Subject: Survey drone that needs no runway

Hello,

We map forests, pipelines and quarries, often from clearings where nothing can roll or be caught in a net. We need an electric drone that takes off and lands vertically but travels on a fixed wing. We would take 150 a year.

It should span 2.6 m and fly for two hours with a 1.5 kg camera, cruising at 80 to 100 km/h. The largest payload is 3.5 kg and 200 × 200 × 120 mm. It looks straight down and needs a clear view at least 70 mm across. Its frame takes four M4 screws from above, 160 mm apart across the aircraft and 80, 120 or 160 mm fore and aft. It draws up to 2.5 A at 5 V. We aim for 15 kg at take-off with the full payload.

Two people bring it in an estate car, so nothing may be longer than 1.7 m when packed. They rig it on site with hand tools, and change batteries and cameras there. It stands in sun and light rain, and lands on grass or gravel at up to 1 m/s with the full payload.

The crew must be able to make the motors dead without reaching between propellers. The pilot must be able to stop them from the ground even if the flight computer hangs.

Ready to fly, without payload, it should cost you no more than €9,000 to make. We understand that you have the usual aircraft workshop: machining, sheet metal, woodwork, plastics forming and moulding, printing, foam work and a paint booth. Your suppliers cover castings, extrusions, laminated composites, circuit boards, motors and batteries.

Please tell us openly where a target cannot be met.

Regards,
Head of flight operations

# The design

Places are in mm: x from the centreline, y aft from the nose, z up from the plane where the skins part.

**What the clearing and the two hours demand**

1. **Lift on rotors, travel on a wing.** Hovering at full load takes about 72 A (decision 4). A plain multicopter with the same 30 Ah would stay up 30/72 h = 25 minutes. Tilting rotors would save idle drives, but every tilt needs a bearing, an actuator and a safe failure position. I use four fixed lift rotors and one pusher, and accept the drag of the stopped rotors.

2. **Formed skins, and their weight.** Laminated carbon skins would be lightest. Each aircraft has 16 large skins, so 150 aircraft mean 2,400 lay-ups a year, which works against €9,000. I form them from ABS sheet in 14 moulds, and put carbon where bending is high, as stock tube and strip. The aircraft then comes to about 13.9 kg before glue, paint and backup battery, or 17.4 kg with 3.5 kg of payload. I size drives and structure for that, not for 15 kg.

3. **Two 30 Ah packs in series.** Two hours at an estimated 10 A take 20 Ah, and three minutes of hover 3.6 Ah. Series gives 44.4 V; in parallel, the 213 A peak of all five motors would double. The 2.6 kg packs stand on edge in the nose, where they balance tail and pusher. I estimate the balance point at y = 484 empty and 492 loaded, ahead of a neutral point near 510.

**Rotors around a wing**

4. **Lift drives.** The rotors stand at x = ±515, y = 141 and 929. At 171 N, each front one carries 171 × (929 − 492)/788/2 = 47 N. I estimate 0.98 N m at 7,600 rpm there and 0.78 N m at 6,800 rpm behind. That is 2.7 kW at the shafts, or about 72 A with losses. The direct-drive motors give 1.0 N m continuously and 1.6 N m for seconds, for 77 N.

5. **Booms.** A 20 × 20 × 1 carbon tube carries each pair of rotors; the formed shell is only a fairing. Full thrust 305 ahead of the front wing screw gives 23.5 N m, and 23,500/459 mm³ = 51 MPa.

6. **Fixed trailing edge under the rear discs.** They overlap the trailing edge by some 25. A flap there, 78 deep and raised 20°, would lift its edge 27, into the blades. The ailerons therefore start at x = 687.

7. **Pusher.** The 15 × 8 inch propeller advances 0.203 m × 150 rev/s = 30 m/s, or 110 km/h, so it still pushes at 100 km/h. Its motor gives 0.9 N m continuously. Its 55 N of thrust seats the 3 mm aluminium firewall on four longerons that spread toward the nose.

8. **Control surfaces.** Two ailerons and a V-tail need four servos; a tailplane with a fin would add a third tail panel to plug in. At 100 km/h an aileron asks for about 0.26 N m, with a generous moment coefficient of 0.3. The servo's 0.35 N m through 1:1.77 gives 0.62 N m.

**A body that opens and comes apart**

9. **Plug-in wings.** A one-piece wing breaks the 1.7 m limit. Each wing slides on two carbon tubes, 25 and 12 across. In a 3 g pull-up about 190 N of lift act 0.44 m outside the joint. That makes 84 N m: 193 MPa if the larger tube, with its 435 mm³, takes it all.

10. **Wing skins.** Bare 0.5 ABS is too limp between ribs. I line it with 2 mm of rigid foam and support it with ribs, spars and a stringer.

11. **One long hatch, and girders beside it.** Packs, payload screws and avionics are all reached through an opening 800 long. The shell cannot carry the tail past that. Two girders of carbon longerons and plywood webs do.

12. **Payload rails.** A front leg that gives 7 in a 1 m/s landing stops the aircraft at 1²/0.007 + 2 × 9.81 = 162 m/s², about 17 g. The payload then pulls 292 N on each 10 × 10 × 1.5 aluminium rail. With screws at ±40 from the middle, the stress at a hole is about 115 MPa.

13. **Legs.** Fixed springs of 4 mm 7075 strip have no moving joints. The front flanges run inboard under the body, which gives 78 of free length to bend.

**Power that can be cut**

14. The drives' current passes a 175 A fuse and a switch of four MOSFETs. A toggle under the nose, some 320 from the nearest lift disc, and the pilot's receiver each open it without the autopilot. Avionics and servos are fed ahead of it, so the aircraft still glides under control. The packs are in series, so either one's failure would end that too. A backup battery of 65 g and 6.7 Wh then takes over through diodes on the board. It lasts some four minutes even if avionics and servos draw their converters' full 82 W; a glide from 300 m at an estimated 2.5 m/s takes two.

15. Heavy leads run from the board through 100 A connectors to wing and boom; a lift pair peaks at 88 A. Connectors are mated by hand on slack leads, so none has to find its half blind. Two hoses join the pitot tube to its sensor.

**Making 150 a year**

- Body, hatch, belly cover, boom, wing and tail skins: ABS, formed in hollow tools and routed. Shapes must open toward the parting plane.
- Bulkheads, webs, most ribs, trays: 3 mm plywood, laser-cut; tabs and slots locate most of them.
- Tips, tail stubs, lid frames, leg seats, hard points, collars: sintered PA12. These are many curved shapes in hundreds, too few each for moulds.
- Foam: liners laser-cut and bent warm, ribs die-cut, cores sawn or routed.
- Control-surface skins and servo covers: laser-cut ABS. Hatch stiffeners: printed ABS.
- Aluminium: legs cut and bent; firewall and small plates laser-cut; motor mounts milled; boom sleeves and nuts turned; rails and cooling plates sawn from profile.
- Power board: six copper layers, from a board maker. Link pins: turned brass. Soles and pack pads: laser-cut rubber and foam.
- Bought: motors, propellers, controllers, servos, packs, avionics, carbon stock, connectors, screws.

**Assembly and service**

1. Bond the plywood frame aside, thread the longerons through, and seat the firewall.
2. Bond the frame into the lower shell; fit avionics and power board; close the upper shell.
3. Fit the pusher and its controller through two belly windows, which also serve for repair.
4. Close each wing while it sits on its own body, so that sleeves and lock tab are bonded in place.
5. Build booms and tail panels aside.
6. On site, plug the leads, push wings and tail home, offer up the booms, and turn eight screws.
7. Fit packs last, and plug in the backup battery, freshly charged, with the toggle off. Unplug it whenever the packs come out, or it feeds the avionics until it is flat.

**Check against the brief**

- Span 2.6 m: met.
- 15 kg at take-off: missed. It is 17.4 kg with 3.5 kg of payload; within 15 kg it carries 1.1 kg at most. Laminated skins alone can't win back 2.4 kg, as the formed ones weigh some 2 kg in all. Can you accept 17.4 kg, plus glue, paint and a small backup battery?
- Payload space and screws: met; 201 between bulkheads, and just under 202 between the girders at their narrowest, so less than 1 is free on each side; about 123 high at the lower rear corners. The holes lie 160 apart across, and 80, 120 and 160 fore and aft. View: met, 80 against 70.
- Payload supply: 3 A converter; to be tested.
- Two hours, 80 to 100 km/h: to be tested.
- Landing at 1 m/s: to be tested. I estimate 475 MPa in a front leg at 17.5 kg, against 503; this must be reckoned again at the finished weight.
- Packed length: met; the body is 1.49 m with its probe.
- Rigging with hand tools, and changing packs: met, with eight screws and the hatch's three. Changing cameras: missed at full height. They go in from below, where the belly leaves less than 90 above the ground for a payload of 120. A stand to lift the aircraft must be added.
- Independent stops: the pilot's provided, the crew's missed; both to be tested. The toggle lies some 110 behind the front discs' foremost edge, so a hand still reaches between them, about 320 clear of each. The nose ends some 60 behind that edge, so the toggle must move to a wing tip, outside all discs, on a lead and plug of its own. Its seat in the thin tip, the lead's way through the outer ribs and the plug at the wing joint have still to be worked out. A broken switch lead also stops the motors on the ground. If both of the toggle's contacts fall silent in flight, the board holds its last state until the autopilot reports the landing, and then cuts the motors; the pilot's stop remains.
- Sun and light rain: to be tested. Between its fastenings the hatch leaves its seal little squeeze; its bowing there must be worked out, and screws added if the seal opens.
- €9,000, and 150 a year: not costed; parts and workshop hours have to be added up. Formed sheet, plywood and stock carbon serve it.
- Other weak spots: front rotors hover at 98% of continuous torque, and the first 0.35 kg of glue, paint and backup battery, 2% of 17.4 kg, uses up the rest; peak thrust is only 1.6 times hover thrust; the pusher's blade touches ground if the aircraft rocks back 11°; and either pack's failure stops all motors: in cruise that leaves a glide on the backup battery, but in hover the aircraft falls. That stays open: two twelve-cell packs of 15 Ah in parallel, each guarded from the other's fault, must be worked out. The autopilot keeps the pusher off below 10 m; a stopped blade can still touch, and is then changed before the next flight. The model still lacks a tail skid to meet the ground first. Whether the front motors stand a three-minute hover at the finished weight is to be tested; if not, stronger ones must go in. The thrust needed in gusts has yet to be worked out.

The model that follows still has the toggle under the nose. I hold back its release until the toggle has moved and these open points are settled; the weight waits for your answer.

design.py (build123d, millimetres) builds the pieces and their assembly, and ends with product, the parts list, where each made piece names the folder of its shop programs. Its other words: bodies: what moves as one, the first standing still; joins: how the copies of a body hold; joints: a tree, each at 0 in the pose drawn; loops: pins that close a linkage; cables: drawn only; order: each copy with the way it comes from, and how far; show: about six seconds of the product at work; carries: the load of its use; yearly: how many are made in a year; spec: the ratings, loads, sizes and flows of such a product; drives: what moves each axis; tools: tool points with their payload; balances: it walks, flies, swims or balances. Part 1 of 5:

FILE: design.py
import math
from bisect import bisect
from functools import cache, partial

from build123d import *


# x runs along the span (+x is the left wing), y from the nose to the tail, z up from the datum, the plane in which the skins part.
DATUM = 188  # the datum above the ground, at the front feet
STANCE = 2.5  # the rear leg stands the aircraft so far nose down, which lifts the pusher's blades 52 clear of the ground
UP, DOWN = 1, -1
RIM = 0.7  # each skin stands square for this height at the parting: half the trailing edge's thickness
PARTING = 0.08  # half the glue line between two skins
BOND = 0.15  # glue line between a skin and what it covers
SEAM, TIP_SEAM = 0.4, 0.1  # a skin stops this far short of a joint or lid, and of a bonded tip
SEAM_TAPE, SEAM_LAP, NOSE_LAP = 0.4, {"body": 8, "boom": 6}, 0.03  # joining tape inside the parting seams: its thickness, its height on each half, and at a leading edge its share of the chord
PLY, SLOT_PLAY = 3, 0.2
ROUTED, LEAD_IN, MOUTH = 2, 0.5, 0.4  # corner radius of routed openings; chamfer of turned pieces; lead-in of sintered holes
CLEAR = {2.2: 2.5, 3: 3.4, 4: 4.5, 5: 5.5}  # clearance holes by screw size
PILOT = 1.7  # hole in nylon for a 2.2 tapping screw
INSERT_D, INSERT_L = 5, 6  # heat-set insert M4 x 6, drawn at the size of its hole; its knurl stands beyond that and melts in

# Body. The rim in plan, as corners (x, y) that are faired: from the nose to the wing, and from the tail to the wing.
FRONT_RIM = [(0, 0), (30, 0), (64, 33), (85, 87), (110, 143), (151, 202), (192, 248), (220, 274), (236, 281), (250, 286), (330, 314)]
REAR_RIM = [(0, 1407), (24, 1407), (44, 1362), (70, 1255), (95, 1115), (105, 980), (119, 860), (139, 790), (165, 749), (199, 728), (228, 722), (248, 724), (330, 732)]
# Rows along the body: y, then for the back and for the belly: height, fullness (2 is an ellipse)
BODY_ROWS = [
    (0, 0, 2, 80, 0, 2, 80), (0, 20, 2, 80, 10, 2, 80), (30, 45, 2.1, 80, 27, 2, 76), (85, 65, 2.3, 84, 49, 2.3, 78),
    (150, 80, 2.5, 88, 70, 3, 93), (220, 92, 2.9, 98, 86, 4, 107), (310, 102, 3.2, 108, 100, 4.6, 120), (450, 109, 3.3, 112, 107, 4.8, 126),
    (620, 103, 3, 106, 106, 4.8, 126), (740, 86, 2.6, 93, 93, 4.1, 114), (830, 71, 2.2, 84, 81, 3.4, 106), (960, 58, 2.1, 81, 65, 2.8, 100),
    (1100, 49, 2.1, 84, 52, 2.5, 92), (1240, 42, 2.2, 80, 42, 2.3, 80), (1360, 36, 2, 80, 35, 2, 80), (1407, 22, 2, 80, 22, 2, 80), (1407, 0, 2, 80, 0, 2, 80)]
BODY_REACH = 320  # the body's loft runs out to here, and is trimmed at the wing joints
HUMP, HUMP_BLEND = 195, 38  # half width of back and belly between the wings, and the run over which they leave the rim
BODY_WALL = 0.9
TAIL_END = 1384  # the tail cone is trimmed open here
FLANK_TAPE_Y = 800

# Lids: corners (x, y, radius) of the left half.
HATCH = [(82, 146, 22), (101, 255, 300), (102, 520, 600), (78, 790, 900), (68, 945, 25)]
BELLY_COVER = [(111, 390, 22), (111, 656, 22)]
LIDS = {UP: HATCH, DOWN: BELLY_COVER}
FLANK_THINNING = 0.45  # the belly cover's wall thins toward its steep flanks
LEDGE, LIP_LAP, LIP_T = 9, 8, 1.3  # the lip under an opening: its widths under the lid and under the shell, and its thickness
LIP_TOP = BODY_WALL + 0.1
SEAL, SEAL_LAND, SEAL_DROP = (5, 2), 2, 1.3  # foam tape round the hatch; the land outside it, on which the hatch stops; and its rebate, in which it is squeezed by 30 %
RETAINER, INSERT_SINK = (9, 0.8), 3  # washer that keeps a screw in the hatch; the inserts lie so deep that a freed screw still stands well through it
LIP_UNDER, BOSS_TOP = {UP: LIP_TOP + SEAL_DROP + LIP_T, DOWN: LIP_TOP + LIP_T}, {UP: BODY_WALL + BOND + RETAINER[1], DOWN: BODY_WALL + 0.18}  # depths under the outside
LID_SCREWS = {UP: {522: (-63, 63), 920: (0,)}, DOWN: {408: (-85, 85), 638: (-85, 85)}}  # x of the screws at each y
LID_FRAMES = {"front hatch": (UP, 130, 400), "middle hatch": (UP, 400, 680), "rear hatch": (UP, 680, 960), "belly": (DOWN, 370, 680)}  # side, from y, to y
BEAM_W, BEAM_H, BOSS_D, BOSS_H = 7, 7, 11, 10
TONGUE_W, TONGUE_T, TONGUE_PAD, TONGUE_PLAY = 24, 2.5, 18, (0.15, 1.4)  # play under the lip's edge, and at the tongue's tip
STIFFENERS = {"front": (150, 380, (178, 255, 345)), "rear": (690, 912, (691, 800, 911))}  # under the hatch: from y, to y, and y of the cross ribs
STIFFENER, STIFFENER_GAP = (2, 10), 2  # thickness and depth of their walls, and how far these keep from lip and tongue
APERTURE, GLASS, GLASS_RING, GLASS_Z = 80, (86, 1.1), 94, -104  # the payload's window in the belly cover

# Inside the body
BULKHEADS = {"nose": 89, "cradle": 148, "front leg": 325, "main": 419, "rear": 623, "leg": 960, "tail": 1151, "fire": 1347}  # y of the front faces
BAY_ROOF = 40  # of a payload bay of 200 x 200 x 120
TAB = 12  # tabs of rails and keels
# A girder on each side takes the loads of tail, rear leg and pusher past the hatch to the wing's joiners: two carbon longerons from the main bulkhead to the firewall, and a lattice web between them.
LONGERON, LONGERON_BORE, LONGERON_L, LONGERON_PAST = 5, 4, 940, 2  # square tube; it ends so far behind the firewall
GIRDER_X, LONGERON_Z = (124, 30), {UP: (48, 16), DOWN: (-45, -15)}  # at the main bulkhead and at the firewall
GIRDER_WEBS = {"bay": ({"main": (-24, 26), "rear": (1,)}, 4), "middle": ({"rear": (-22, 25), "leg": (1,)}, 7), "aft": ({"leg": (-15, 17), "tail": (-10,)}, 5)}  # z of its tabs in each bulkhead; diagonals
WEB_TAB, WEB_BAR, WEB_CORNER, STUB_NOTCH = 10, 7, 4, (18, -5)  # the notch for a tail stub's boss: its length, and the z of its floor
PAYLOAD_RAIL, PAYLOAD_RAIL_WALL, PAYLOAD_RAIL_X = 10, 1.5, 80  # square tubes along the bay's roof, beside the power board and under the hatch's opening
PAYLOAD_HOLES = [way * y for way in (-1, 1) for y in (40, 60, 80)]  # from the bay's middle
PACK = (64, 210, 90)  # a six-cell pack of 30 Ah, on its side
PACK_X, PACK_Y, PACK_TRAY_Z, PACK_PAD = 33.5, 199, -40, 2  # as far forward as the nose lets them go
PACK_SLIDE, PACK_TILT = 70, 1.3  # a pack is lowered this far behind its place, then pushed into the nose, tail up, and drops in front of its stop
TRIM_HOLES_Z = (-12, -32)
PACK_STOP, PACK_STOP_GAP = (44, 10, 6), 1
PACK_RAIL_X, PACK_RAIL_Z = 71, (-43, -17)
PACK_TONGUE = 128  # width of the tray's tongue in the cradle's notch
STRAP_W, STRAP_T, STRAP_Y = 20, 1, (180, 275)
PACK_PAD_Y = (BULKHEADS["cradle"], STRAP_Y[1] + STRAP_W)  # from y, to y
PACK_WINDOWS = [(sum(STRAP_Y) / 2, 62), (363, 84)]  # in the tray, under each pack and behind it: y of the middle, length
TRAY, TRAY_Y, TRAY_Z = (110, 150), 723, -30  # avionics tray: size, middle, underside
TRAY_RAIL_X, TRAY_RAIL_Z, TRAY_RAIL_SLOT, TRAY_RAIL_SLOTS_Y = 57.5, (-48, -26), (48, 10), (694, 752, 845, 910)  # lightening slots, clear of the cleats
CLEAT, CLEAT_H = 14, 10
TRAY_SCREWS = [(x * (TRAY_RAIL_X - (PLY + CLEAT) / 2), y * 68) for x in (1, -1) for y in (-1, 1)]
BAY_Y = (BULKHEADS["main"] + PLY + BULKHEADS["rear"]) / 2
PACK_PLUG, PACK_PLUG_L, PACK_SOCKET_L, PACK_POLES = (36, 18), 28, (25, 3), 9  # section of the 200 A plugs; a socket's reach before and behind its flange; half the poles' pitch
SOCKET_X, SOCKET_Z, LEAD_HOLE, LEAD_HOLE_AT = 62, 71, 10, (12, 34)  # the sockets stand wide, so that their leads reach the board round a free bend; the hole: outside the girder, and z
TRAY_ARM = 10
BOARD, BOARD_CORNER, BOARD_Y, BOARD_T, STANDOFF = (124, 108), 4, 503, 2, 8  # over the payload bay, so that the heavy leads keep 150 from the compass
BOARD_HOLES = [(x * 57, y * 49) for x in (1, -1) for y in (-1, 1)]
BOARD_PADS = {"pack": ((15, -45), (-15, -45)), "left": ((54, -12), (54, 5)), "right": ((-54, -12), (-54, 5))}  # M5 screw terminals: plus, minus; all lie ahead of the hatch's beam
TERMINAL_H, LUG_WAY, FUSE_AT, FUSE_PITCH = 7, 9, (30, -31), 30  # a MIDI fuse is bolted to two more terminals
MAIN_TERMINAL, WING_TERMINAL, PRESS_PITCH, PRESS_HOLE = (13, 5, 250), (10, 4, 180), 2.54, 1.475  # press-fit terminals: side of the body, pins in a row, amperes; their pins' grid and holes
SWITCH_PEG = (3.2, 2, 2.8)  # slot for the peg of the switch's socket, a JST XA: from the board's edge, width, length
GUARD_WALL, GUARD_H, GUARD_GAP, GUARD_ARM_X, GUARD_YS, GUARD_BARB = 1.2, 16, 0.3, 47, (-21.5, 12.5), 0.6  # terminal cover; y of its back, and of its arms' ends
BOARD_PLUGS = {"autopilot": (24, 49.5), "payload": (-24, 49.5), "servos": (-35, 37), "backup": (35, 37), "switch": (-62, -31), "stop": (-62, -41)}  # the last two look out of its right edge
REGULATOR, REGULATOR_AT = (22, 42, 12), (-42, 758)
BACKUP, BACKUP_AT = (22, 48, 30), (42, 760)  # battery that keeps the controls alive when a pack fails
PAYLOAD_SOCKET_AT = (-30, 570)
AUTOPILOT, AUTOPILOT_Y, DAMPER = (44, 80, 22), 710, (10, 8)
DAMPERS = [(x * 15, y * 32) for x in (1, -1) for y in (-1, 1)]
RADIO, RADIO_Y = (57, 30, 13), 776
RECEIVER, RECEIVER_AT = (24, 46, 12), (-40, 706)
AIRSPEED, AIRSPEED_Z = (26, 20, 12), 12
GPS_SOCKET_AT = (42, 690)
SWITCH_Y, SWITCH_D, SWITCH_PAD = 45, 7, (16, 3)  # under the nose, clear of all rotors; its pad: diameter, and depth of its inner face
PORTS = {"controller": (850, 44, 104), "motor": (1251, 58, 152)}  # service plates in the belly: y of the middle, width, length
PORT_T, PORT_CORNER, PORT_LAP, PORT_LEDGE, PORT_FRAME_H, PORT_BOSS = 1.5, 4, 4.5, (2, 9), 4.5, (6, 7.5)
PUSHER_ESC = (36, 76, 16)
INTAKE, INTAKE_Y = (9, 60), -28
GROMMET_HOLE, GROMMET_Z = 20, -8
ANTENNA_PAD = (34, 22, 3)  # width, reach behind the antenna, depth of its underside
KEEL_TOP, KEEL_TAB_Z = -24, -36

# Fittings on the body.
PITOT_Z, PITOT_OUT, PITOT_D, PITOT_TIP_D = 7, 72, 6, 4
PITOT_SLEEVE_D, PITOT_BORE, PITOT_FLANGE, PITOT_DEPTH, PITOT_BREAKS, PITOT_BLOCK_W = 8, 6.1, (11, 3), 24, (0.3, 1), 18
GPS, GPS_Y = (40, 54, 7), 652
ANTENNA_Y, ANTENNA_L, ANTENNA_D, SMA_D, SMA_HOLE = 997, 222, (12, 6), 6.35, 6.5  # SMA bulkhead socket, 1/4-36
LEG_Y, LEG_T, LEG_BEND_R, LEG_W, FOOT_L, FOOT_ANGLE, LEG_CORNER = {"front": 325, "rear": 1078}, 4, 20, 28, 21, 54, 3  # y of the legs' seats
FOOT_W = {"front": 17, "rear": 20}
FLANGES = {"front": [(-96, 30), (-38, 52)], "rear": [(-38, LEG_W)]}  # x and width of each leg's flange, from its end; the front one is widest where it leaves its saddle
LEG_SCREWS = {"front": [(-78, -8), (-78, 8)], "rear": [(-30, 0), (5, 0)]}
LEG_BLOCK, LEG_WALL, LEG_FLOOR = (76, 30, 24), 2, (3.5, 6)  # floor: its thickness, and that under the nuts
SADDLE_H, SADDLE_WALL, SADDLE_LAP, SADDLE_PLATE_H, SADDLE_EAR = 12, 1.5, 4, 28, (18, 22)  # the front legs' seats
SADDLE_PEGS, SADDLE_WINDOW, SADDLE_WINDOW_AT = [(-82, 26), (-34, 26)], (46, 14), (4, 27)
LEG_PEG, LEG_PEGS, LEG_NUT = 7, [(-26, 15), (26, 15)], (8, 4.7)  # ISO 4032 M5
SOLE = (20, 15, 2)  # rubber under each foot
LEG_TOP = {"front": -26, "rear": -60}  # a front leg's flange has 9 of room to spring up under the wing

# Wing: a straight taper from the joint to the turned-up tip. foil: slope and bluntness of each face; straight: the share of the chord behind which the faces are flat.
# cuts: x of the seams in the trailing edge; the control surface lies between the last two. flap: the depth of the first seam; taper: the angle at which the hinge line nears the trailing edge.
ROOT_X = 247
WING = dict(root=ROOT_X, end=1186, lead=285, trail=724, lead_sweep=19.6, trail_sweep=5.5, foil={UP: (0.15, 0.58), DOWN: (0.063, 0.45)}, straight=0.72,
            skin=0.5,
            flap=78, taper=2.6, cuts=(567, 687, 1158), throw=20, horn=735, spigot=14, frame=0.85,
            tip=[(1212, 2, 6, 630, 819), (1237, 8, 19, 646, 824), (1259, 19, 32, 667, 829), (1277, 33, 42, 696, 835), (1290, 46, 47, 730, 841), (1297, 55, 50, 768, 845)])  # x, z, lean, leading edge, trailing edge
# Tail panel, in its own plane: x runs along the panel from its root.
TAIL_ROOT, DIHEDRAL = (86, 32), 36.2
TAIL = dict(root=0, end=338, lead=1054, trail=1296, lead_sweep=38.3, trail_sweep=26.8, foil={UP: (0.074, 0.5), DOWN: (0.074, 0.5)}, straight=0.5,
            skin=0.8,
            flap=42, taper=0, cuts=(22, 306), throw=25, horn=88, spigot=9, frame=1,
            tip=[(355, 0, 0, 1338, 1475), (370, 0, 0, 1359, 1483), (380, 0, 0, 1386, 1488)])
TIP_WALL, TIP_NOSE = 0.9, 4  # the tips are pieces of their own, bonded and painted over
STUB_ROWS = [(-46, 1022, 1322, 1.3), (-30, 1032, 1302, 1.14), (-15, 1042, 1295, 1.03)]  # tail stub: x, leading edge, trailing edge, thickening

# Inside wing and tail
JOINERS = {"main": dict(y=405, z=6, d=25, bore=23, sleeve=26, play=0.1), "rear": dict(y=633, z=4, d=12, bore=10, sleeve=13, play=0.2)}
JOINER_REACH, JOINER_FLOAT, SLEEVE_CAP, SLEEVE_GLUE = 500, 1, 1.5, 0.35  # the open wing is bonded to its sleeves while they sit on the joiners
BOOM_X = 515
PLY_RIBS = {"root": ROOT_X + PLY / 2, "inner boom": BOOM_X - 14, "outer boom": BOOM_X + 14}  # x of their middles
# Each wing skin is lined with rigid foam, which makes it some twenty times as stiff. Spars, ribs and one stringer hold it every 110 or less; they lie hard on the foam, whose cut cells take the glue.
LINER_T, LINER_EDGE = 2, 20  # a liner ends so far ahead of the trailing edge, or at the hinge spar
LINER_BAYS = {"inner": (PLY_RIBS["root"] + PLY, PLY_RIBS["inner boom"] - PLY), "outer": (PLY_RIBS["outer boom"] + PLY, WING["end"] - WING["spigot"] - 1)}  # from x, to x
FOAM_RIBS = {"joiner a": 333, "joiner b": 417, "servo": 785, "outer": 975}
RIBS, FOAM_T, FOAM_BRIDGE = {**PLY_RIBS, **FOAM_RIBS}, 5, 8  # a foam rib passes under the spar's web by a bridge so high
FOAM_PITCH, FOAM_CHORD = 40, 6.5  # of the lightening windows, and what they leave standing
FOAM_NOSE, FOAM_TAIL = 0.06, 45  # a foam rib starts at this share of the chord, and ends so far ahead of the trailing edge
STRINGER_SHARE, STRINGER_ENDS = 0.47, (LINER_BAYS["outer"][0], 1080)
WING_LEADS, WING_LEAD_Z, WING_LEAD_HOLE = [(280, 545), (480, 515)], 6, 20  # x and y between which the leads run straight through the ribs
AILERON_LEAD_X, AILERON_LEAD_HOLE = 546, 8  # here the aileron's lead runs aft through the stringer
SPAR_SHARE, SPAR_ENDS, CAP, WEB_PITCH, WEB_WINDOW, WEB_HOLE = 0.31, (248.5, 1169), (8, 2), 60, 44, 20  # the spar starts at the main sleeve, and meets the inner boom rib between both joiners' ends
TENON, TENON_Z = 10, {"root": -4.5, "inner": 3, "outer": 13}  # the webs' tenons in the root rib and, from both sides, in the inner boom rib
HINGE_GAP, END_GAP, TAPE = 0.6, 1.5, (20, 0.12)  # the hinge's aramid strip: width and thickness
FLAPS = {"trailing edge": (WING, 0), "aileron": (WING, 1), "ruddervator": (TAIL, 0)}  # panel, and the seam at which it starts
FLAP_SKIN, CORE_EDGE, CORE_SPARE, BEVEL_SPARE = 0.5, 9, 3, 3  # a core ends so far ahead of the trailing edge; its strip is so much wider; its nose leans so many degrees more than the throw
LOCK_AT, LOCK_TAB, LOCK_TAB_Z, LOCK_BLOCK = (237, 431), (10, 4), 22, (14, 18, 26)
LOCK_SEAT_Z, LOCK_HOLE, LOCK_PLAY, LOCK_LAND = 38, 9, 0.8, (1.22, 3.7)  # the land round the screw's head: its height, and the shell's slope over it
PLUG, PLUG_BODY, PLUG_NOSE, PLUG_SCREWS, PLUG_POLES = (52, 13, 1.5), (28, 13), (25, 10, 12), (-22, 22), 7  # connectors of wing and boom: a panel plug's flange, the section, the socket's nose
PLUG_DEPTH = {"socket": 22, "plug": 16}  # their bodies, with the solder cups; the leads leave by the back
PLUG_SINK, PLUG_PLAY, PLUG_SEAT, SEAT_LAP, STUB_WINDOW = 3.5, 0.6, (56, 17, 9.5), (2, 1.5), (40, 21)
ROOT_PLUG_AT, BOOM_PLUG_Y = (WING_LEADS[0][1], 7), 552
BOOM_WINDOWS = {"wing": (23, 98, 559), "boom": (28, 32, 596)}  # in wing and boom, below the boom's connector: width, length, y of the middle
PLUG_CLIP, PLUG_BARB = (12, 2.2, 1.5), 0.8  # length, arms, roof
TAIL_ROD, TAIL_PIN = dict(y=1144, d=10, bore=8, depth=44, reach=44), dict(y=1244, d=4, depth=16)
TAIL_RIBS, TAIL_SPAR_SHARE, TAIL_SPAR_ENDS = {"root": PLY / 2, "inner": 68}, 0.2, (4, 327)
TAIL_SLOT_H, TAIL_SLOTS, TAIL_SLOTS_AT = 7, 4, 250  # lightening slots in the outer part of its spar: height, number, middle
TAIL_BOSS_D, TAIL_LOCK_AT, TAIL_LOCK_Z, TAIL_LOCK_TAB, SHOE_WALL = 18, (-7, 1160), 9, (8, 3), 2
PEG_PLAY, PIN_SLOT, STUB_POCKETS = 0.1, 1.4, [(1101, 62, 18), (1182, 20, 13), (1214, 38, 8)]  # the pin's hole is a slot, so much longer than wide; pockets: y, length, height. The servo's socket lies loose in the last
SERVO_PLUG, SERVO_PLUG_Y = (8, 3), 1205

# Servo and linkage
SERVO, SERVO_AXIS, SERVO_EAR, SERVO_EAR_X = (35, 30, 10), 9, (5, 7, 2), -13  # case; the output lies this far from the case's middle
ARM_L, ARM_T, ARM_GAP, ROD_L, ROD_CUT = 13, 2, 4, 48, 30
FRAME, FRAME_WINDOW, FRAME_X, FRAME_T, COVER_T = (64, 49), (58, 43), -17, 1.6, 1
COVER_SCREWS, ARM_SLOT = (-25.5, 25.5), (4, 19)
HORN_FOOT, HORN_DROP, HORN_LEAD, HORN_HOLE, HORN_MOUTH = (24, 18, 1.5), 7, 7, 2.05, 2.5
PIN_D, FORK_W, FORK_GAP, FORK_DEPTH, FORK_L = 2, 4.6, 2.4, 7, 14
CLIP = (1.5, 4, 0.4)  # E-clip DIN 6799: groove, outside, thickness

# Boom. Rows: y, half width, height above and depth below its parting
BOOM_Y, BOOM_Z, ROTOR_ARM = 535, -29, 394  # the middle between its rotors
POD_ROWS = [(185, 24, 21, 24, 2.8, 3.6), (260, 24, 21, 24, 2.8, 3.6), (300, 24, 21, 24, 2.8, 3.6), (325, 24, 21, 24, 2.8, 3.6), (354, 32, 26, 21, 2.6, 3), (395, 45, 30, 19, 2.4, 2.6),
            (429, 38, 25, 15, 2.2, 2.3), (450, 22, 16, 9, 2, 2), (458, 11, 8, 5, 2, 2), (459, 5, 4, 3, 2, 2)]
SADDLE_ROWS = [(-165, 24, 21, 24, 2.8, 3.6), (-145, 24, 16, 24, 3.3, 3.6), (-115, 24, 12.4, 24, 4, 3.6), (-60, 24, 12, 24, 4, 3.6), (0, 24, 14, 24, 4, 3.6),
               (60, 24, 17.3, 24, 3.6, 3.6), (120, 24, 21, 24, 2.8, 3.6), (155, 24, 21, 24, 2.8, 3.6)]
BOOM_ROWS = [(-y, *row) for y, *row in POD_ROWS[::-1]] + SADDLE_ROWS + POD_ROWS
BOOM_WALL, BOOM_DRAFT = 0.9, 0.04
BOOM_SCREWS = {"front": 446, "rear": 628}
SLEEVE_HEAD, SLEEVE_D, SLEEVE_BORE, SLEEVE_CBORE, SLEEVE_TOP = (14, 7), 10, 6.5, (10, 5), {"front": 36.5, "rear": 21.5}
BOOM_FLOAT = 0.7  # the rear nut places the boom; the front one and its screw may lie so far off, either way along it
POD_HOLE_D = 61
# Inside the boom
SPINE, SPINE_WALL, SPINE_CORNER, SPINE_REACH, SPINE_Z = 20, 1, 1, 372, -2
NUT_FLANGE, NUT_D, NUT_L = (17, 2), 9.9, 23
COLLAR_L, COLLAR_WALL, COLLAR_ROOF = 26, 1.6, 2.5
COLLAR_W = SPINE + 2 * (BOND + COLLAR_WALL)
MOUNT_D, MOUNT_H, MOUNT_T, MOUNT_SPIGOT, MOUNT_HOLE, MOUNT_SHOULDER = 38, 17.8, 3, 30, 10, 1.1
CROSS_PIN, CROSS_HOLE, CROSS_PIN_Y = (3, 20), 3.05, 12  # ISO 2338; from the spine's end
POD_VENT_D = 33
FORMERS, FORMER_L, FORMER_T = (-296, -204, 204, 296), 6, 1.3
LIFT_ESC, LIFT_ESC_Y, COOLING_PLATE, POST = (25, 56, 11), 250, (27, 76, 1.5), (8, 8, 11.5)
FINS, FIN_T = [(3.5, 10), (8, 8), (12.5, 4)], 1  # x and height, on each side
POST_Y = 33

# Motors: bell diameter, stator diameter and height, height in all, base diameter and thickness, bearing (bore, outside, width), mounting screw and its circle.
LIFT_MOTOR = dict(d=58, stator=52, stack=15, high=35, base=44, foot=5, bearing=(6, 15, 5), screw=3, circle=25, teeth=24, magnets=22)
PUSHER_MOTOR = dict(d=50, stator=41, stack=30, high=56, base=44, foot=6, bearing=(8, 16, 5), screw=4, circle=30, teeth=12, magnets=14)
BELL_CAP = 9  # height of a bell's bright cap
PUSHER_Z, PUSHER_SEAT, PUSHER_COLLAR_D = 7, 45, 20
# Propellers. Rows: radius, chord, leading edge ahead of the blade's axis, its height, thickness.
LIFT_PROP = dict(pitch=140, twist=19, hub=(24, 7), pilot=4, screws=(-6, 6), rows=[
    (6, 19, 9.5, 3.6, 5), (28, 22, 11, 6, 4.6), (50, 44, 16, 9, 4), (72, 48, 19, 9, 3.6), (94, 46, 19, 8, 3.2), (116, 42, 18, 7, 2.8),
    (138, 37, 16, 6, 2.4), (160, 31, 14, 5, 2), (182, 25, 11, 4.5, 1.6), (203, 15, 5, 4, 1.2)])  # 16 x 5.5 inch
PUSHER_PROP = dict(pitch=203, twist=27, hub=(28, 14), pilot=8.1, screws=(), rows=[
    (7, 18, 9, 7.2, 10), (30, 16, 8, 10, 8), (53, 22, 10, 12.5, 6), (76, 28, 13, 13.5, 5), (99, 30, 14, 13, 4.2), (122, 27, 13, 12, 3.4),
    (145, 22, 10, 10.5, 2.8), (168, 16, 7, 9.5, 2.2), (190, 7, 2, 8, 1.4)])  # 15 x 8 inch
CLAMP_PLATE = (20, 1.5)
ROTORS = {"front left": (1, -1, -1, 73), "rear left": (1, 1, 1, 59), "front right": (-1, -1, 1, 138), "rear right": (-1, 1, -1, 103)}  # side, end, sense seen from above, angle at rest
PUSHER_ANGLE = -9


# ---------------------------------------------------------------- Lines and lofts


def tan(degrees):
    return math.tan(math.radians(degrees))


def cos(degrees):
    return math.cos(math.radians(degrees))


def sin(degrees):
    return math.sin(math.radians(degrees))


def block(x0, x1, y0, y1, z0, z1):
    """A box between two corners."""
    (x0, x1), (y0, y1), (z0, z1) = sorted((x0, x1)), sorted((y0, y1)), sorted((z0, z1))
    return Solid.make_box(x1 - x0, y1 - y0, z1 - z0, Plane((x0, y0, z0)))


def bar(d, z0, z1, at=Location()):
    """A cylinder along the z of a place."""
    return Solid.make_cylinder(d / 2, abs(z1 - z0), Plane((0, 0, min(z0, z1)))).moved(at)


def prism(face, z0, z1):
    return Solid.extrude(face.moved(Pos(0, 0, z0)), (0, 0, z1 - z0))


def curve(points):
    return Edge.make_spline([Vector(p) for p in points], parameters=list(range(len(points))))


def ring(top, bottom):
    """A closed section: two curves, joined by a line at each end."""
    return Wire([curve(top), Edge.make_line(top[-1], bottom[-1]), curve(bottom[::-1]), Edge.make_line(bottom[0], top[0])])


def outline(*runs):
    """A face whose rim follows runs of points: arcs within a run, a line from each run to the next."""
    edges = []
    for run, after in zip(runs, [*runs[1:], runs[0]]):
        for a, b, c in zip(run[::2], run[1::2], run[2::2]):
            bow = abs((Vector(b) - Vector(a)).cross((Vector(c) - Vector(a)).normalized()).Z)
            edges.append(Edge.make_three_point_arc(a, b, c) if bow > 0.03 else Edge.make_line(a, c))
        if math.dist(run[-1], after[0]) > 0.001:
            edges.append(Edge.make_line(run[-1], after[0]))
    face = Face(Wire(edges))
    return face if face.normal_at().Z > 0 else -face


def disc(d, at):
    return Face(Wire.make_circle(d / 2)).moved(at)


def oblong(wide, long, radius, at):
    """A rectangular face with rounded corners, at a place."""
    face = Face.make_rect(wide, long)
    return (face.fillet_2d(radius, face.vertices()) if radius else face).moved(at)


def faired(rows, times):
    """Close rows on the smooth curve that the given rows steer, from the first to the last."""
    for _ in range(times):
        middles = [[(u + v) / 2 for u, v in zip(a, b)] for a, b in zip(rows, rows[1:])]
        corners = [[(u + 6 * v + w) / 8 for u, v, w in zip(a, b, c)] for a, b, c in zip(rows, rows[1:], rows[2:])] + [rows[-1]]
        rows = [rows[0], *(row for pair in zip(middles, corners) for row in pair)]
    return rows


def between(rows, column, value):
    """The row in which a rising column has that value."""
    k = min(max(bisect(rows, value, key=lambda row: row[column]), 1), len(rows) - 1)
    a, b = rows[k - 1], rows[k]
    t = min(max((value - a[column]) / (b[column] - a[column] or 1), 0), 1)
    return [u + t * (v - u) for u, v in zip(a, b)]


def evenly(profile, marks, count):
    """Marks at which profiles lie at even steps along their face: a loft through uneven ones bulges."""
    profiles, run = [profile(mark) for mark in marks], [0]
    for a, b in zip(profiles, profiles[1:]):
        run.append(run[-1] + sum((p - q).length for p, q in zip(a, b)))
    return [between(list(zip(marks, run)), 1, run[-1] * k / count)[0] for k in range(count + 1)]


def arch(points, side, skirt):
    """A half section through points, with skirts that run a little outward to beyond the parting."""
    out = (points[0] - points[-1]).normalized() * 0.05
    feet = [Vector(p.X, p.Y, -side * skirt) + out * way * (skirt + side * p.Z) for p, way in ((points[-1], -1), (points[0], 1))]
    return Wire([curve(points), *(Edge.make_line(a, b) for a, b in zip([points[-1], *feet], [*feet, points[0]]))])


def inset(points, side, depth):
    """Points of a plane half section, moved a depth inward."""
    normal = (points[-1] - points[0]).cross(Vector(0, 0, side)).normalized()
    ways = [Vector(0, 0, side), *(b - a for a, b in zip(points, points[2:])), Vector(0, 0, -side)]
    return [p + way.cross(normal).normalized() * depth for p, way in zip(points, ways)]


def lofted(grid, side, depth, skirt, axis):
    """The half body under profiles that follow each other along an axis, a depth under their face."""
    rows, last = [], len(grid) - 1
    for i, row in enumerate(grid):
        across = [b - a for a, b in zip(grid[max(i - 1, 0)], grid[min(i + 1, last)])]
        along = [b - a for a, b in zip([row[0], *row], [*row[1:], row[-1]])]
        steps = [u.cross(v).normalized() * side * depth for u, v in zip(across, along)]
        if i in (0, last):
            steps = [step + axis * (steps[len(row) // 2] - step).dot(axis) for step in steps]
        rows.append([p - step for p, step in zip(row, steps)])
    return Solid.make_loft([arch(row, side, skirt) for row in rows])


def slopes(height, x, y):
    return [height(x + dx, y + dy) - height(x - dx, y - dy) for dx, dy in ((0.5, 0), (0, 0.5))]


# ---------------------------------------------------------------- Wing and tail sections


def foil(panel, share, side):
    """Height of a section's face at a share of its chord, in chords."""
    share, (slope, bluntness) = min(max(share, 0), 1), panel["foil"][side]
    return slope * (1 - share) * (1 - max(1 - share / panel["straight"], 0) ** 3) ** bluntness


def edges_at(panel, x):
    """y of a panel's leading and trailing edge."""
    return tuple(panel[edge] + (x - panel["root"]) * tan(panel[edge + "_sweep"]) for edge in ("lead", "trail"))


def chord_y(panel, x, share):
    lead, trail = edges_at(panel, x)
    return lead + share * (trail - lead)


def panel_z(panel, x, y, side, depth=0.0):
    """z of the face that lies a depth under a panel's outside."""
    def height(x, y):
        lead, trail = edges_at(panel, x)
        return RIM + (trail - lead) * foil(panel, (y - lead) / (trail - lead), side)
    return side * (height(x, y) - depth * math.hypot(1, *slopes(height, x, y)))


def foil_points(panel, x, lead, trail, side, depth=0.0, thick=1.0):
    shares = [(k / 18) ** 2 for k in range(19)]
    points = [Vector(x, lead + s * (trail - lead), side * (RIM + thick * (trail - lead) * foil(panel, s, side))) for s in shares]
    return [*inset(points, side, depth)[:-1], points[-1] - Vector(0, 0, side * depth * math.hypot(1, panel["foil"][side][0]))]


def panel_half(panel, side, past, depth=0.0, skirt=3):
    """The upper or lower half of a wing or tail panel, past both its ends, a depth under its outside."""
    ends = (panel["root"] - past, panel["end"] + past)
    return Solid.make_loft([arch(foil_points(panel, x, *edges_at(panel, x), side, depth), side, skirt) for x in ends], ruled=True)


def foil_ring(panel, x, lead, trail, depth=0.0, short=0, thick=1.0):
    """A whole section, a depth under the outside; a hollow stops some points short of the trailing edge."""
    return ring(*(foil_points(panel, x, lead, trail, side, depth, thick)[:19 - short] for side in (UP, DOWN)))


def flap_chord(panel, cut):
    """From the hinge line to the trailing edge's point at x = cut."""
    return panel["flap"] - (cut - panel["cuts"][0]) * sin(panel["taper"]) / cos(panel["trail_sweep"])


def hinge_length(panel, first, last):
    return (last - first) * cos(panel["taper"]) / cos(panel["trail_sweep"])


def edge_place(panel, cut):
    """On the datum at the trailing edge's point at x = cut: x along that edge, y aft."""
    return Pos(cut, edges_at(panel, cut)[1]) * Rot(0, 0, panel["trail_sweep"])


def hinge_place(panel, cut):
    """On the datum under the hinge line, square to the trailing edge's point at x = cut: x along the hinge, y aft."""
    return edge_place(panel, cut) * Rot(0, 0, panel["taper"]) * Pos(0, -flap_chord(panel, cut))


def wedge_z(panel, ahead, side, depth=0.0):
    """z of the flat rear faces, so far ahead of the trailing edge and square to it."""
    slope = panel["foil"][side][0] / cos(panel["trail_sweep"])
    return side * (RIM + slope * ahead - depth * math.hypot(1, slope))


def flap_z(panel, cut, y, side, depth=0.0):
    """z of the flat rear faces, y behind the hinge line."""
    return wedge_z(panel, (flap_chord(panel, cut) - y) * cos(panel["taper"]), side, depth)


def hinge_depth(panel, cut):
    return flap_z(panel, cut, 0, UP) - flap_z(panel, cut, 0, DOWN)


def hinge_line(panel, cut):
    """On the upper face at the hinge line, which sinks as the surface tapers: x along it, y aft."""
    sink = math.atan2(flap_z(panel, cut, 0, UP) - flap_z(panel, cut + 1, 0, UP), hinge_length(panel, 0, 1))
    return hinge_place(panel, cut) * Pos(0, 0, flap_z(panel, cut, 0, UP)) * Rot(0, math.degrees(sink), 0)


def underside(panel):
    """A place on a panel's flat underside, below the hinge line in the plane of the linkage; x is parallel to the hinge."""
    cut = panel["horn"]
    lean = math.degrees(math.atan(flap_z(panel, cut, 1, DOWN) - flap_z(panel, cut, 0, DOWN)))
    return hinge_line(panel, cut) * Pos(0, 0, -hinge_depth(panel, cut)) * Rot(lean, 0, 0)


def servo_seat(panel):
    """On the underside below the servo's output."""
    return underside(panel) * Pos(0, -ROD_L, 0)


def frame_seat(panel):
    """The middle of the servo frame's underside."""
    return servo_seat(panel) * Pos(FRAME_X, -SERVO_AXIS, panel["frame"])


def flat(place):
    """A place as seen from above."""
    return Pos(place.position.X, place.position.Y) * Rot(0, 0, math.degrees(math.atan2(place.x_axis.direction.Y, place.x_axis.direction.X)))


# ---------------------------------------------------------------- Body and boom sections


@cache
def body_lines():
    """The faired rows, and the faired rim: its front, its rear, and all of it in the order of y."""
    front, rear = faired(FRONT_RIM, 7), faired(REAR_RIM, 7)
    return faired(BODY_ROWS, 7), front, rear, front + [p for p in rear[::-1] if p[0] < ROOT_X - 12]


@cache
def body_edges(x):
    return tuple(between(rim, 0, abs(x))[1] for rim in body_lines()[1:3])


def body_width(y):
    return max(between(body_lines()[3], 1, y)[0], 0.001)


def body_height(x, y, side):
    """The hump of back or belly: round where the rim is narrow, and run out into the wing's section where it is wide."""
    row, rim = between(body_lines()[0], 0, y), body_width(y)
    high, full, shoulder = row[1:4] if side == UP else row[4:]
    hump = min(rim, HUMP) - max(HUMP_BLEND - abs(rim - HUMP), 0) ** 3 / (6 * HUMP_BLEND**2)
    flare = (0.48**3 + (math.log(0.5) / math.log(1 - min(shoulder / hump, 0.9999) ** full)) ** 3) ** (1 / 3)
    share = max(1 - (abs(x) / hump) ** full, 0) ** flare
    lead, trail = body_edges(x)
    wing = (WING["trail"] - WING["lead"]) * foil(WING, (y - lead) / (trail - lead), side)
    return RIM + share * high + (1 - share) * wing


def body_z(x, y, side, depth=0.0):
    """z of the face that lies a depth under the body's outside."""
    return side * (body_height(x, y, side) - depth * math.hypot(1, *slopes(lambda *at: body_height(*at, side), x, y)))


def body_seat(x, y, side):
    """A place on the body's outside, z square to it and outward."""
    dx, dy = slopes(lambda *at: body_height(*at, side), x, y)
    return Location(Plane((x, y, body_z(x, y, side)), x_dir=(1, 0, side * dx), z_dir=(-dx, -dy, side)))


def body_profile(x, side):
    lead, trail = body_edges(x)
    ys = [lead + (trail - lead) * (1 - math.cos(math.pi * k / 40)) / 2 for k in range(41)]
    return [Vector(x, y, side * (body_height(x, y, side) if 0 < k < 40 else RIM)) for k, y in enumerate(ys)]


@cache
def body_grid(side):
    cuts = evenly(lambda x: body_profile(x, side), range(BODY_REACH + 1), 36)
    return [body_profile(x, side) for x in [-x for x in cuts[:0:-1]] + cuts]


@cache
def body_half(side, depth=0.0, skirt=3, reach=BODY_REACH):
    """The upper or lower half of the body out to x = ±reach, a depth under its outside."""
    return lofted([row for row in body_grid(side) if abs(row[0].X) < reach + 0.1], side, depth, skirt, Vector(1, 0, 0))


@cache
def lid_plan(side, grow=0.0):
    """The hatch or the belly cover seen from above, grown all round."""
    corners = LIDS[side] + [(-x, y, r) for x, y, r in LIDS[side][::-1]]
    with BuildSketch() as lid:
        Polygon(*[c[:2] for c in corners], align=None)
        for x, y, r in corners:
            fillet(lid.vertices().sort_by_distance((x, y, 0))[0], r)
        if grow:
            offset(amount=grow)
    return lid.face()


def lid_width(side, y):
    """Half width of a lid; 0 ahead of it and behind it."""
    return between(LIDS[side], 1, y)[0] if LIDS[side][0][1] < y < LIDS[side][-1][1] else 0


@cache
def boom_rows():
    return [[k, *row] for k, row in enumerate(faired(BOOM_ROWS, 5))]


def boom_profile(mark, side):
    _, y, wide, *rest = between(boom_rows(), 0, mark)
    high, full = rest[side == DOWN::2]
    turns = [180 * k / 14 for k in range(15)]
    radii = [(abs(cos(t)) ** full + abs(sin(t)) ** full) ** (-1 / full) for t in turns]
    return [Vector(r * cos(t) * wide * (1 - BOOM_DRAFT * sin(t)), y, side * (RIM + r * sin(t) * (high - RIM))) for t, r in zip(turns, radii)]


@cache
def boom_half(side, depth=0.0, skirt=3):
    """The upper or lower half of a boom with its pods, a depth under its outside."""
    marks = evenly(lambda mark: boom_profile(mark, side), range(len(boom_rows())), 108)
    return lofted([boom_profile(mark, side) for mark in marks], side, depth, skirt, Vector(0, 1, 0))


def wall_finder(half):
    """Gives the point at which a line, through a place near a half's lofted face, meets that face."""
    face, cells, step = half.faces().sort_by(lambda face: abs(face.position_at(0.5, 0.5).Z))[-1], 80, 1e-6
    net = {tuple(face.position_at(i / cells, j / cells)): (i / cells, j / cells) for i in range(1, cells) for j in range(1, cells)}

    def meeting(at, way):
        u, v = net[min(net, key=partial(math.dist, tuple(at)))]
        for _ in range(10):
            here = face.position_at(u, v)
            du, dv = ((face.position_at(*uv) - here) / step for uv in ((u + step, v), (u, v + step)))
            move = Vector((at - here).cross(dv).dot(way), du.cross(at - here).dot(way)) / du.cross(dv).dot(way)
            u, v, _ = Vector(u, v) + move / max(1, move.length * cells)
        return face.position_at(u, v)

    return meeting


def seam_tape(halves, rim, lap, count):
    """Lines two halves along a rim that has them on its right. Cured in the lower half, it stands as the lip that guides the upper one."""
    line, walls, sections = Wire.make_polygon(rim, close=False), [wall_finder(half) for half in halves], []
    for k in range(count + 1):
        way = (line @ min((k + 0.5) / count, 1) - line @ max((k - 0.5) / count, 0)).normalized()
        at, out = line @ (k / count), Vector(0, 0, 1).cross(way)
        wall = [walls[share < 0](at + Vector(0, 0, lap * share), out) for share in (-1, -0.6, -0.2, 0.2, 0.6, 1)]
        normals = [(b - a).cross(way).normalized() for a, b in zip([wall[0], *wall], [*wall[1:], wall[-1]])]
        sections.append(ring(wall, [p - normal * SEAM_TAPE for p, normal in zip(wall, normals)]))
    with BuildPart() as tape:
        add(Solid.make_loft(sections))
    return tape.part


def mirrored(piece):
    with BuildPart() as twin:
        add(mirror(piece, Plane.YZ, mode=Mode.PRIVATE))
    return twin.part


TAIL_PLACE = Pos(TAIL_ROOT[0], 0, TAIL_ROOT[1]) * Rot(0, -DIHEDRAL, 0)
HERE, OVER, ALONG_X = Location(), Rot(180, 0, 0), Rot(0, 90, 0)
ON_FLOOR = (Align.CENTER, Align.CENTER, Align.MIN)
FROM_TOP = (Align.CENTER, Align.CENTER, Align.MAX)


def twin(place, across="x"):
    """The place on the right of what stands on the left; the piece is symmetric across that axis of its own."""
    plane, flip = Plane(place), lambda v, way=1: Vector(-v.X, v.Y, v.Z) * way
    return Location(Plane(flip(plane.origin), x_dir=flip(plane.x_dir, -1 if across == "x" else 1), z_dir=flip(plane.z_dir, -1 if across == "z" else 1)))


def pair(place, across="x"):
    return [place, twin(place, across)]


# ---------------------------------------------------------------- Body

LEG_PLACES = {"front": Pos(ROOT_X - PLY - LEG_BLOCK[0] / 2, LEG_Y["front"], LEG_TOP["front"]), "rear": Pos(0, LEG_Y["rear"], LEG_TOP["rear"]) * Rot(0, 0, 90)}
PITOT_PLACE = Pos(0, 0, PITOT_Z) * Rot(90, 0, 0)  # z points forward
ANTENNA_SEAT, GPS_SEAT, SWITCH_SEAT = body_seat(0, ANTENNA_Y, UP), body_seat(0, GPS_Y, UP), body_seat(0, SWITCH_Y, DOWN)


def port_seat(name):
    """The middle of a service plate's outer face, which is flush with the belly at its corners; z points inward."""
    y, wide, long = PORTS[name]
    front, rear = (body_z(wide / 2, y + way * long / 2, DOWN) for way in (-1, 1))
    return Pos(0, y, (front + rear) / 2) * Rot(math.degrees(math.atan2(rear - front, long)), 0, 0)


def port_screws(name):
    _, wide, long = PORTS[name]
    return GridLocations(wide - 14, long - PORT_LEDGE[1], 2, 2).local_locations


def lid_seats(side):
    return [body_seat(x, y, side) for y, xs in LID_SCREWS[side].items() for x in xs]


def saddle_plan(grow):
    """Round the end of a front leg's flange, up to where it leaves its saddle."""
    (end, narrow), (edge, wide) = FLANGES["front"]
    half = [(edge + max(grow - SADDLE_WALL - 1, 0), wide / 2 + grow), (end - grow, narrow / 2 + grow)]
    face = outline(*[[corner] for corner in half], *[[(x, -y)] for x, y in half[::-1]])
    return face.fillet_2d(LEG_CORNER + grow, face.vertices())

def shell_openings(side):
    """What is routed out of a body shell: its name, and its face seen from above."""
    openings = [("opening for the lid", lid_plan(side, SEAM))]
    if side == UP:
        return openings + [("hole for a wing's lock screw", disc(LOCK_HOLE, at)) for at in pair(Pos(*LOCK_AT))]
    wide, long = LEG_BLOCK[0] + 2 * BOND, LEG_BLOCK[1] + 2 * BOND
    openings += [("window for a front leg", saddle_plan(1 + SADDLE_WALL + BOND).moved(at)) for at in pair(flat(LEG_PLACES["front"]), "y")]
    openings.append(("window for the rear leg", oblong(wide, long, ROUTED, flat(LEG_PLACES["rear"]))))
    return openings + [(f"window for the {name} plate", oblong(wide + 2 * SEAM, long + 2 * SEAM, PORT_CORNER, Pos(0, y))) for name, (y, wide, long) in PORTS.items()]


def shell_holes(side):
    """What is drilled through a body shell: diameter, place (z outward), depth."""
    if side == DOWN:
        return [(SWITCH_D + 0.2, SWITCH_SEAT * Pos(0, 0, 1), 6)]
    tail = [(TAIL_BOSS_D + 1, TAIL_PLACE * Pos(-4, TAIL_ROD["y"]) * ALONG_X, 24), (12, TAIL_PLACE * Pos(-10, SERVO_PLUG_Y) * ALONG_X, 18)]
    return [(PITOT_SLEEVE_D + 0.1, PITOT_PLACE * Pos(0, 0, 1), 10), (SMA_HOLE, ANTENNA_SEAT * Pos(0, 0, 1), 6), *tail, *[(d, twin(at), deep) for d, at, deep in tail]]


def lid_openings(side):
    return [("window for the payload", disc(APERTURE, Pos(0, BAY_Y)))] if side == DOWN else []


def lid_holes(side):
    lead = [(6, GPS_SEAT * Pos(0, 0, 1), 6)] if side == UP else []
    return [(CLEAR[4], seat * Pos(0, 0, 1), 6) for seat in lid_seats(side)] + lead


def body_shell(side):
    with BuildPart() as shell:
        add(body_half(side))
        add(body_half(side, BODY_WALL, 6), mode=Mode.SUBTRACT)
        add(block(SEAM - ROOT_X, ROOT_X - SEAM, -5, TAIL_END, side * PARTING, side * 150), mode=Mode.INTERSECT)
        add([prism(face, side * 5, side * 150) for _, face in shell_openings(side)] + [bar(d, -deep, 0, at) for d, at, deep in shell_holes(side)], mode=Mode.SUBTRACT)
    return shell.part


def body_tape(rim, count):
    return seam_tape([body_half(side, BODY_WALL + BOND) for side in (UP, DOWN)], rim, SEAM_LAP["body"], count)


@cache
def make_left_nose_tape():
    # Joins the shells from the wing to the pitot block
    return body_tape([p for p in body_lines()[1][::-8] if PITOT_BLOCK_W / 2 + 2 < p[0] < ROOT_X - 3 * PLY], 40)


def make_right_nose_tape():
    return mirrored(make_left_nose_tape())


@cache
def make_left_flank_tape():
    # Joins the shells from the tail cone's end to where they lie flat together behind the wing
    return body_tape([p for p in body_lines()[2][::8] if FLANK_TAPE_Y < p[1] < TAIL_END - 8], 40)


def make_right_flank_tape():
    return mirrored(make_left_flank_tape())


def make_upper_shell():
    return body_shell(UP)


def make_lower_shell():
    return body_shell(DOWN)


def lid(side):
    with BuildPart() as cover:
        add(prism(lid_plan(side), side * 20, side * 150))
        add(body_half(side, reach=150), mode=Mode.INTERSECT)
        thinning = FLANK_THINNING * (side == DOWN)
        add(body_half(side, BODY_WALL - thinning, reach=150).moved(Pos(0, 0, -side * thinning)), mode=Mode.SUBTRACT)
        add([prism(face, side * 20, side * 150) for _, face in lid_openings(side)] + [bar(d, -deep, 0, at) for d, at, deep in lid_holes(side)], mode=Mode.SUBTRACT)
    return cover.part


def make_hatch():
    return lid(UP)


def make_belly_cover():
    return lid(DOWN)


def make_window_ring():
    # Bonded in the belly cover round its window: a flat rebate for the glass
    at = Pos(0, BAY_Y)
    with BuildPart() as frame:
        add(bar(GLASS_RING, GLASS_Z - 10, GLASS_Z + GLASS[1] + 0.4, at))
        add(body_half(DOWN, BODY_WALL + BOND, reach=150), mode=Mode.INTERSECT)
        add([bar(APERTURE, GLASS_Z - 10, GLASS_Z, at), bar(GLASS[0] + 0.6, GLASS_Z, GLASS_Z + 10, at)], mode=Mode.SUBTRACT)
    return frame.part


def lid_band(side, outside, inside):
    """A wall along a lid's rim, between two offsets."""
    return prism(lid_plan(side, outside), side * 20, side * 150) - prism(lid_plan(side, inside), side * 10, side * 160)


def lid_frame(name):
    # Bonded under the rim of an opening: the lip on which the lid lies, and beams with the bosses for its screws. The hatch's lip is rebated for the seal
    side, y0, y1 = LID_FRAMES[name]
    under, length = lambda depth: body_half(side, depth, reach=150), block(-150, 150, y0 + BOND, y1 - BOND, -150, 150)
    with BuildPart() as frame:
        add(lid_band(side, LIP_LAP, -LEDGE) & length)
        add(under(LIP_TOP), mode=Mode.INTERSECT)
        add(under(LIP_UNDER[side]), mode=Mode.SUBTRACT)
        for y in [y for y in LID_SCREWS[side] if y0 < y < y1]:
            xs = [(lid_width(side, y) - 1) * (k / 8 - 1) for k in range(17)]
            tops = [[Vector(x, end, body_z(x, end, side, LIP_UNDER[side] - LIP_T / 2)) for x in xs] for end in (y - BEAM_W / 2, y + BEAM_W / 2)]
            add(Solid.make_loft([ring(top, [p - Vector(0, 0, side * BEAM_H) for p in top]) for top in tops], ruled=True))
            with Locations([body_seat(x, y, side) * Pos(0, 0, -BOSS_TOP[side]) for x in LID_SCREWS[side][y]]):
                Cylinder(BOSS_D / 2, BOSS_H, align=FROM_TOP)
                CounterBoreHole(INSERT_D / 2, INSERT_D / 2 + MOUTH, INSERT_SINK, BOSS_H + 1)
        if side == UP:
            add(lid_band(UP, -SEAL_LAND, -LEDGE - 1) - under(LIP_TOP + SEAL_DROP), mode=Mode.SUBTRACT)
            add(lid_band(UP, LIP_LAP + 1, 0) & under(LIP_TOP + LIP_T), mode=Mode.SUBTRACT)
    return frame.part


def make_hatch_seal():
    # Stuck in the frames' rebate. It is drawn at its free thickness, and so reaches into the hatch
    floor = LIP_TOP + SEAL_DROP - 0.05
    with BuildPart() as seal:
        add(lid_band(UP, -SEAL_LAND - 1, -SEAL_LAND - 1 - SEAL[0]))
        add(body_half(UP, floor - SEAL[1], reach=150), mode=Mode.INTERSECT)
        add(body_half(UP, floor, reach=150), mode=Mode.SUBTRACT)
    return seal.part


def make_front_hatch_frame():
    return lid_frame("front hatch")


def make_middle_hatch_frame():
    return lid_frame("middle hatch")


def make_rear_hatch_frame():
    return lid_frame("rear hatch")


def make_belly_frame():
    return lid_frame("belly")


def make_hatch_tongue():
    # Hooks the hatch's front under the lip, and draws it down on the seal by its ramp
    front, step = HATCH[0][1] + 4, HATCH[0][1] + LEDGE + 1.5
    lip, nose = (LIP_UNDER[UP] + play for play in TONGUE_PLAY)
    corners = [(front, nose), (HATCH[0][1] + LEDGE, lip), (step, lip), (step, BODY_WALL + BOND), (step + TONGUE_PAD / 2, BODY_WALL + BOND), (step + TONGUE_PAD, BODY_WALL + BOND),
               (step + TONGUE_PAD, lip + TONGUE_T), (front + 1, lip + TONGUE_T), (front, nose + 0.8)]
    with BuildPart() as tongue:
        with BuildSketch(Plane.YZ):
            Polygon(*[(y, body_z(TONGUE_W / 2, y, UP, depth)) for y, depth in corners[::-1]], align=None)
        extrude(amount=TONGUE_W / 2, both=True)
    return tongue.part


def stiffener_seat(name):
    """On the hatch over a stiffener's middle; x runs aft."""
    return body_seat(0, sum(STIFFENERS[name][:2]) / 2, UP) * Rot(0, 0, 90)


def hatch_stiffener(name):
    # Bonded under the hatch, and of its plastic, so that heat does not bow it. It keeps the hatch's rim on the seal against the suction of flight
    (y0, y1, ribs), (thick, deep), rim = STIFFENERS[name], STIFFENER, -LEDGE - STIFFENER_GAP
    under, datum = body_half(UP, BODY_WALL + BOND, reach=150), stiffener_seat(name).inverse()
    with BuildPart() as frame:
        with BuildSketch(Plane(datum)):
            add(lid_plan(UP, rim))
            add(lid_plan(UP, rim - thick), mode=Mode.SUBTRACT)
            with Locations((0, HATCH[0][1] + LEDGE)):
                Rectangle(TONGUE_W + 2 * STIFFENER_GAP, TONGUE_PAD, mode=Mode.SUBTRACT)  # round the tongue
            with Locations([(0, y) for y in ribs]):
                Rectangle(2 * HUMP, thick)
            add(lid_plan(UP, rim), mode=Mode.INTERSECT)
            with Locations((0, (y0 + y1) / 2)):
                Rectangle(2 * HUMP, y1 - y0, mode=Mode.INTERSECT)
        extrude(amount=150)
        add(under.moved(datum), mode=Mode.INTERSECT)
        add(under.moved(datum * Pos(0, 0, -deep)), mode=Mode.SUBTRACT)
    return frame.part


def make_front_hatch_stiffener():
    return hatch_stiffener("front")


def make_rear_hatch_stiffener():
    return hatch_stiffener("rear")


def bulkhead_runs(name, side, reach):
    """The edge of a bulkhead from the right to the left, under the shell and under a lid's lip."""
    y = BULKHEADS[name]
    edge = lambda xs, depth: [(x, side * min(side * body_z(x, y + face, side, depth) for face in (0, PLY))) for x in xs]
    spread = lambda a, b, n: [a + (b - a) * (0.4 * k / n + 0.6 * sin(90 * k / n)) for k in range(n + 1)]
    step = lid_width(side, y) and lid_width(side, y) + LIP_LAP + 1
    outer = edge(spread(step, reach, 16 if reach < HUMP else 32), BODY_WALL + BOND)
    left = [edge(spread(0, step, 8), LIP_UNDER[side] + BOND), outer] if step else [outer]
    return [[(-x, z) for x, z in run[::-1]] for run in left[::-1]] + left


def bulkhead_face(name, reach):
    return outline(*bulkhead_runs(name, DOWN, reach), *[run[::-1] for run in bulkhead_runs(name, UP, reach)[::-1]])


def tab_slots(x, zs):
    """Slots for the tabs of a pair of rails or keels."""
    return [oblong(PLY + SLOT_PLAY, TAB + SLOT_PLAY, 0, Pos(way * x, z)) for way in (1, -1) for z in zs]


def longeron_point(y, side=UP):
    """On the axis of the left girder's upper or lower longeron."""
    front, rear = (Vector(x, BULKHEADS[name], z) for x, name, z in zip(GIRDER_X, ("main", "fire"), LONGERON_Z[side]))
    return front + (rear - front) * ((y - front.Y) / (rear.Y - front.Y))


GIRDER_TOE = math.degrees(math.atan(longeron_point(0).X - longeron_point(1).X))  # the girders close in toward the tail
LONGERON_END = BULKHEADS["fire"] + PLY + LONGERON_PAST


def girder_openings(name):
    """A bulkhead's mortises for the four longerons, and its slots for the webs' tabs. The firewall's let it slide on over the longerons' ends."""
    ys, holes = (BULKHEADS[name], LONGERON_END if name == "fire" else BULKHEADS[name] + PLY), []
    for side in (UP, DOWN):
        front, rear = (longeron_point(y, side) for y in ys)
        middle, drift = (front + rear) / 2, rear - front
        holes += [oblong(LONGERON + abs(drift.X) + SLOT_PLAY, LONGERON + abs(drift.Z) + SLOT_PLAY, 0, at) for at in pair(Pos(middle.X, middle.Z))]
    tabs = [z for ends, _ in GIRDER_WEBS.values() for z in ends.get(name, ())]
    return holes + [oblong(skew_slot(PLY, sweep=GIRDER_TOE), WEB_TAB + SLOT_PLAY, 0, at) for z in tabs for at in pair(Pos(middle.X, z))]


PACK_RAIL_TAB, TRAY_RAIL_TAB = sum(PACK_RAIL_Z) / 2 + 2, sum(TRAY_RAIL_Z) / 2


def half_bulkhead(name, top):
    """The face of a bulkhead that stands in the lower shell only."""
    reach = body_width(BULKHEADS[name]) - 12
    return outline(*bulkhead_runs(name, DOWN, reach), [(reach - 25, top)], [(25 - reach, top)])


def make_nose_bulkhead():
    # The packs' front stop. Steel trim plates of up to 300 g bolt to its front, for lighter packs or a tail-heavy payload
    with BuildPart() as plate:
        with BuildSketch():
            add(half_bulkhead("nose", 26))
            with Locations((PACK_X, -10), (-PACK_X, -10)):
                RectangleRounded(32, 38, 12, mode=Mode.SUBTRACT)
            with Locations([(0, z) for z in TRIM_HOLES_Z]):
                Circle(CLEAR[4] / 2, mode=Mode.SUBTRACT)
        extrude(amount=PLY / 2, both=True)
    return plate.part
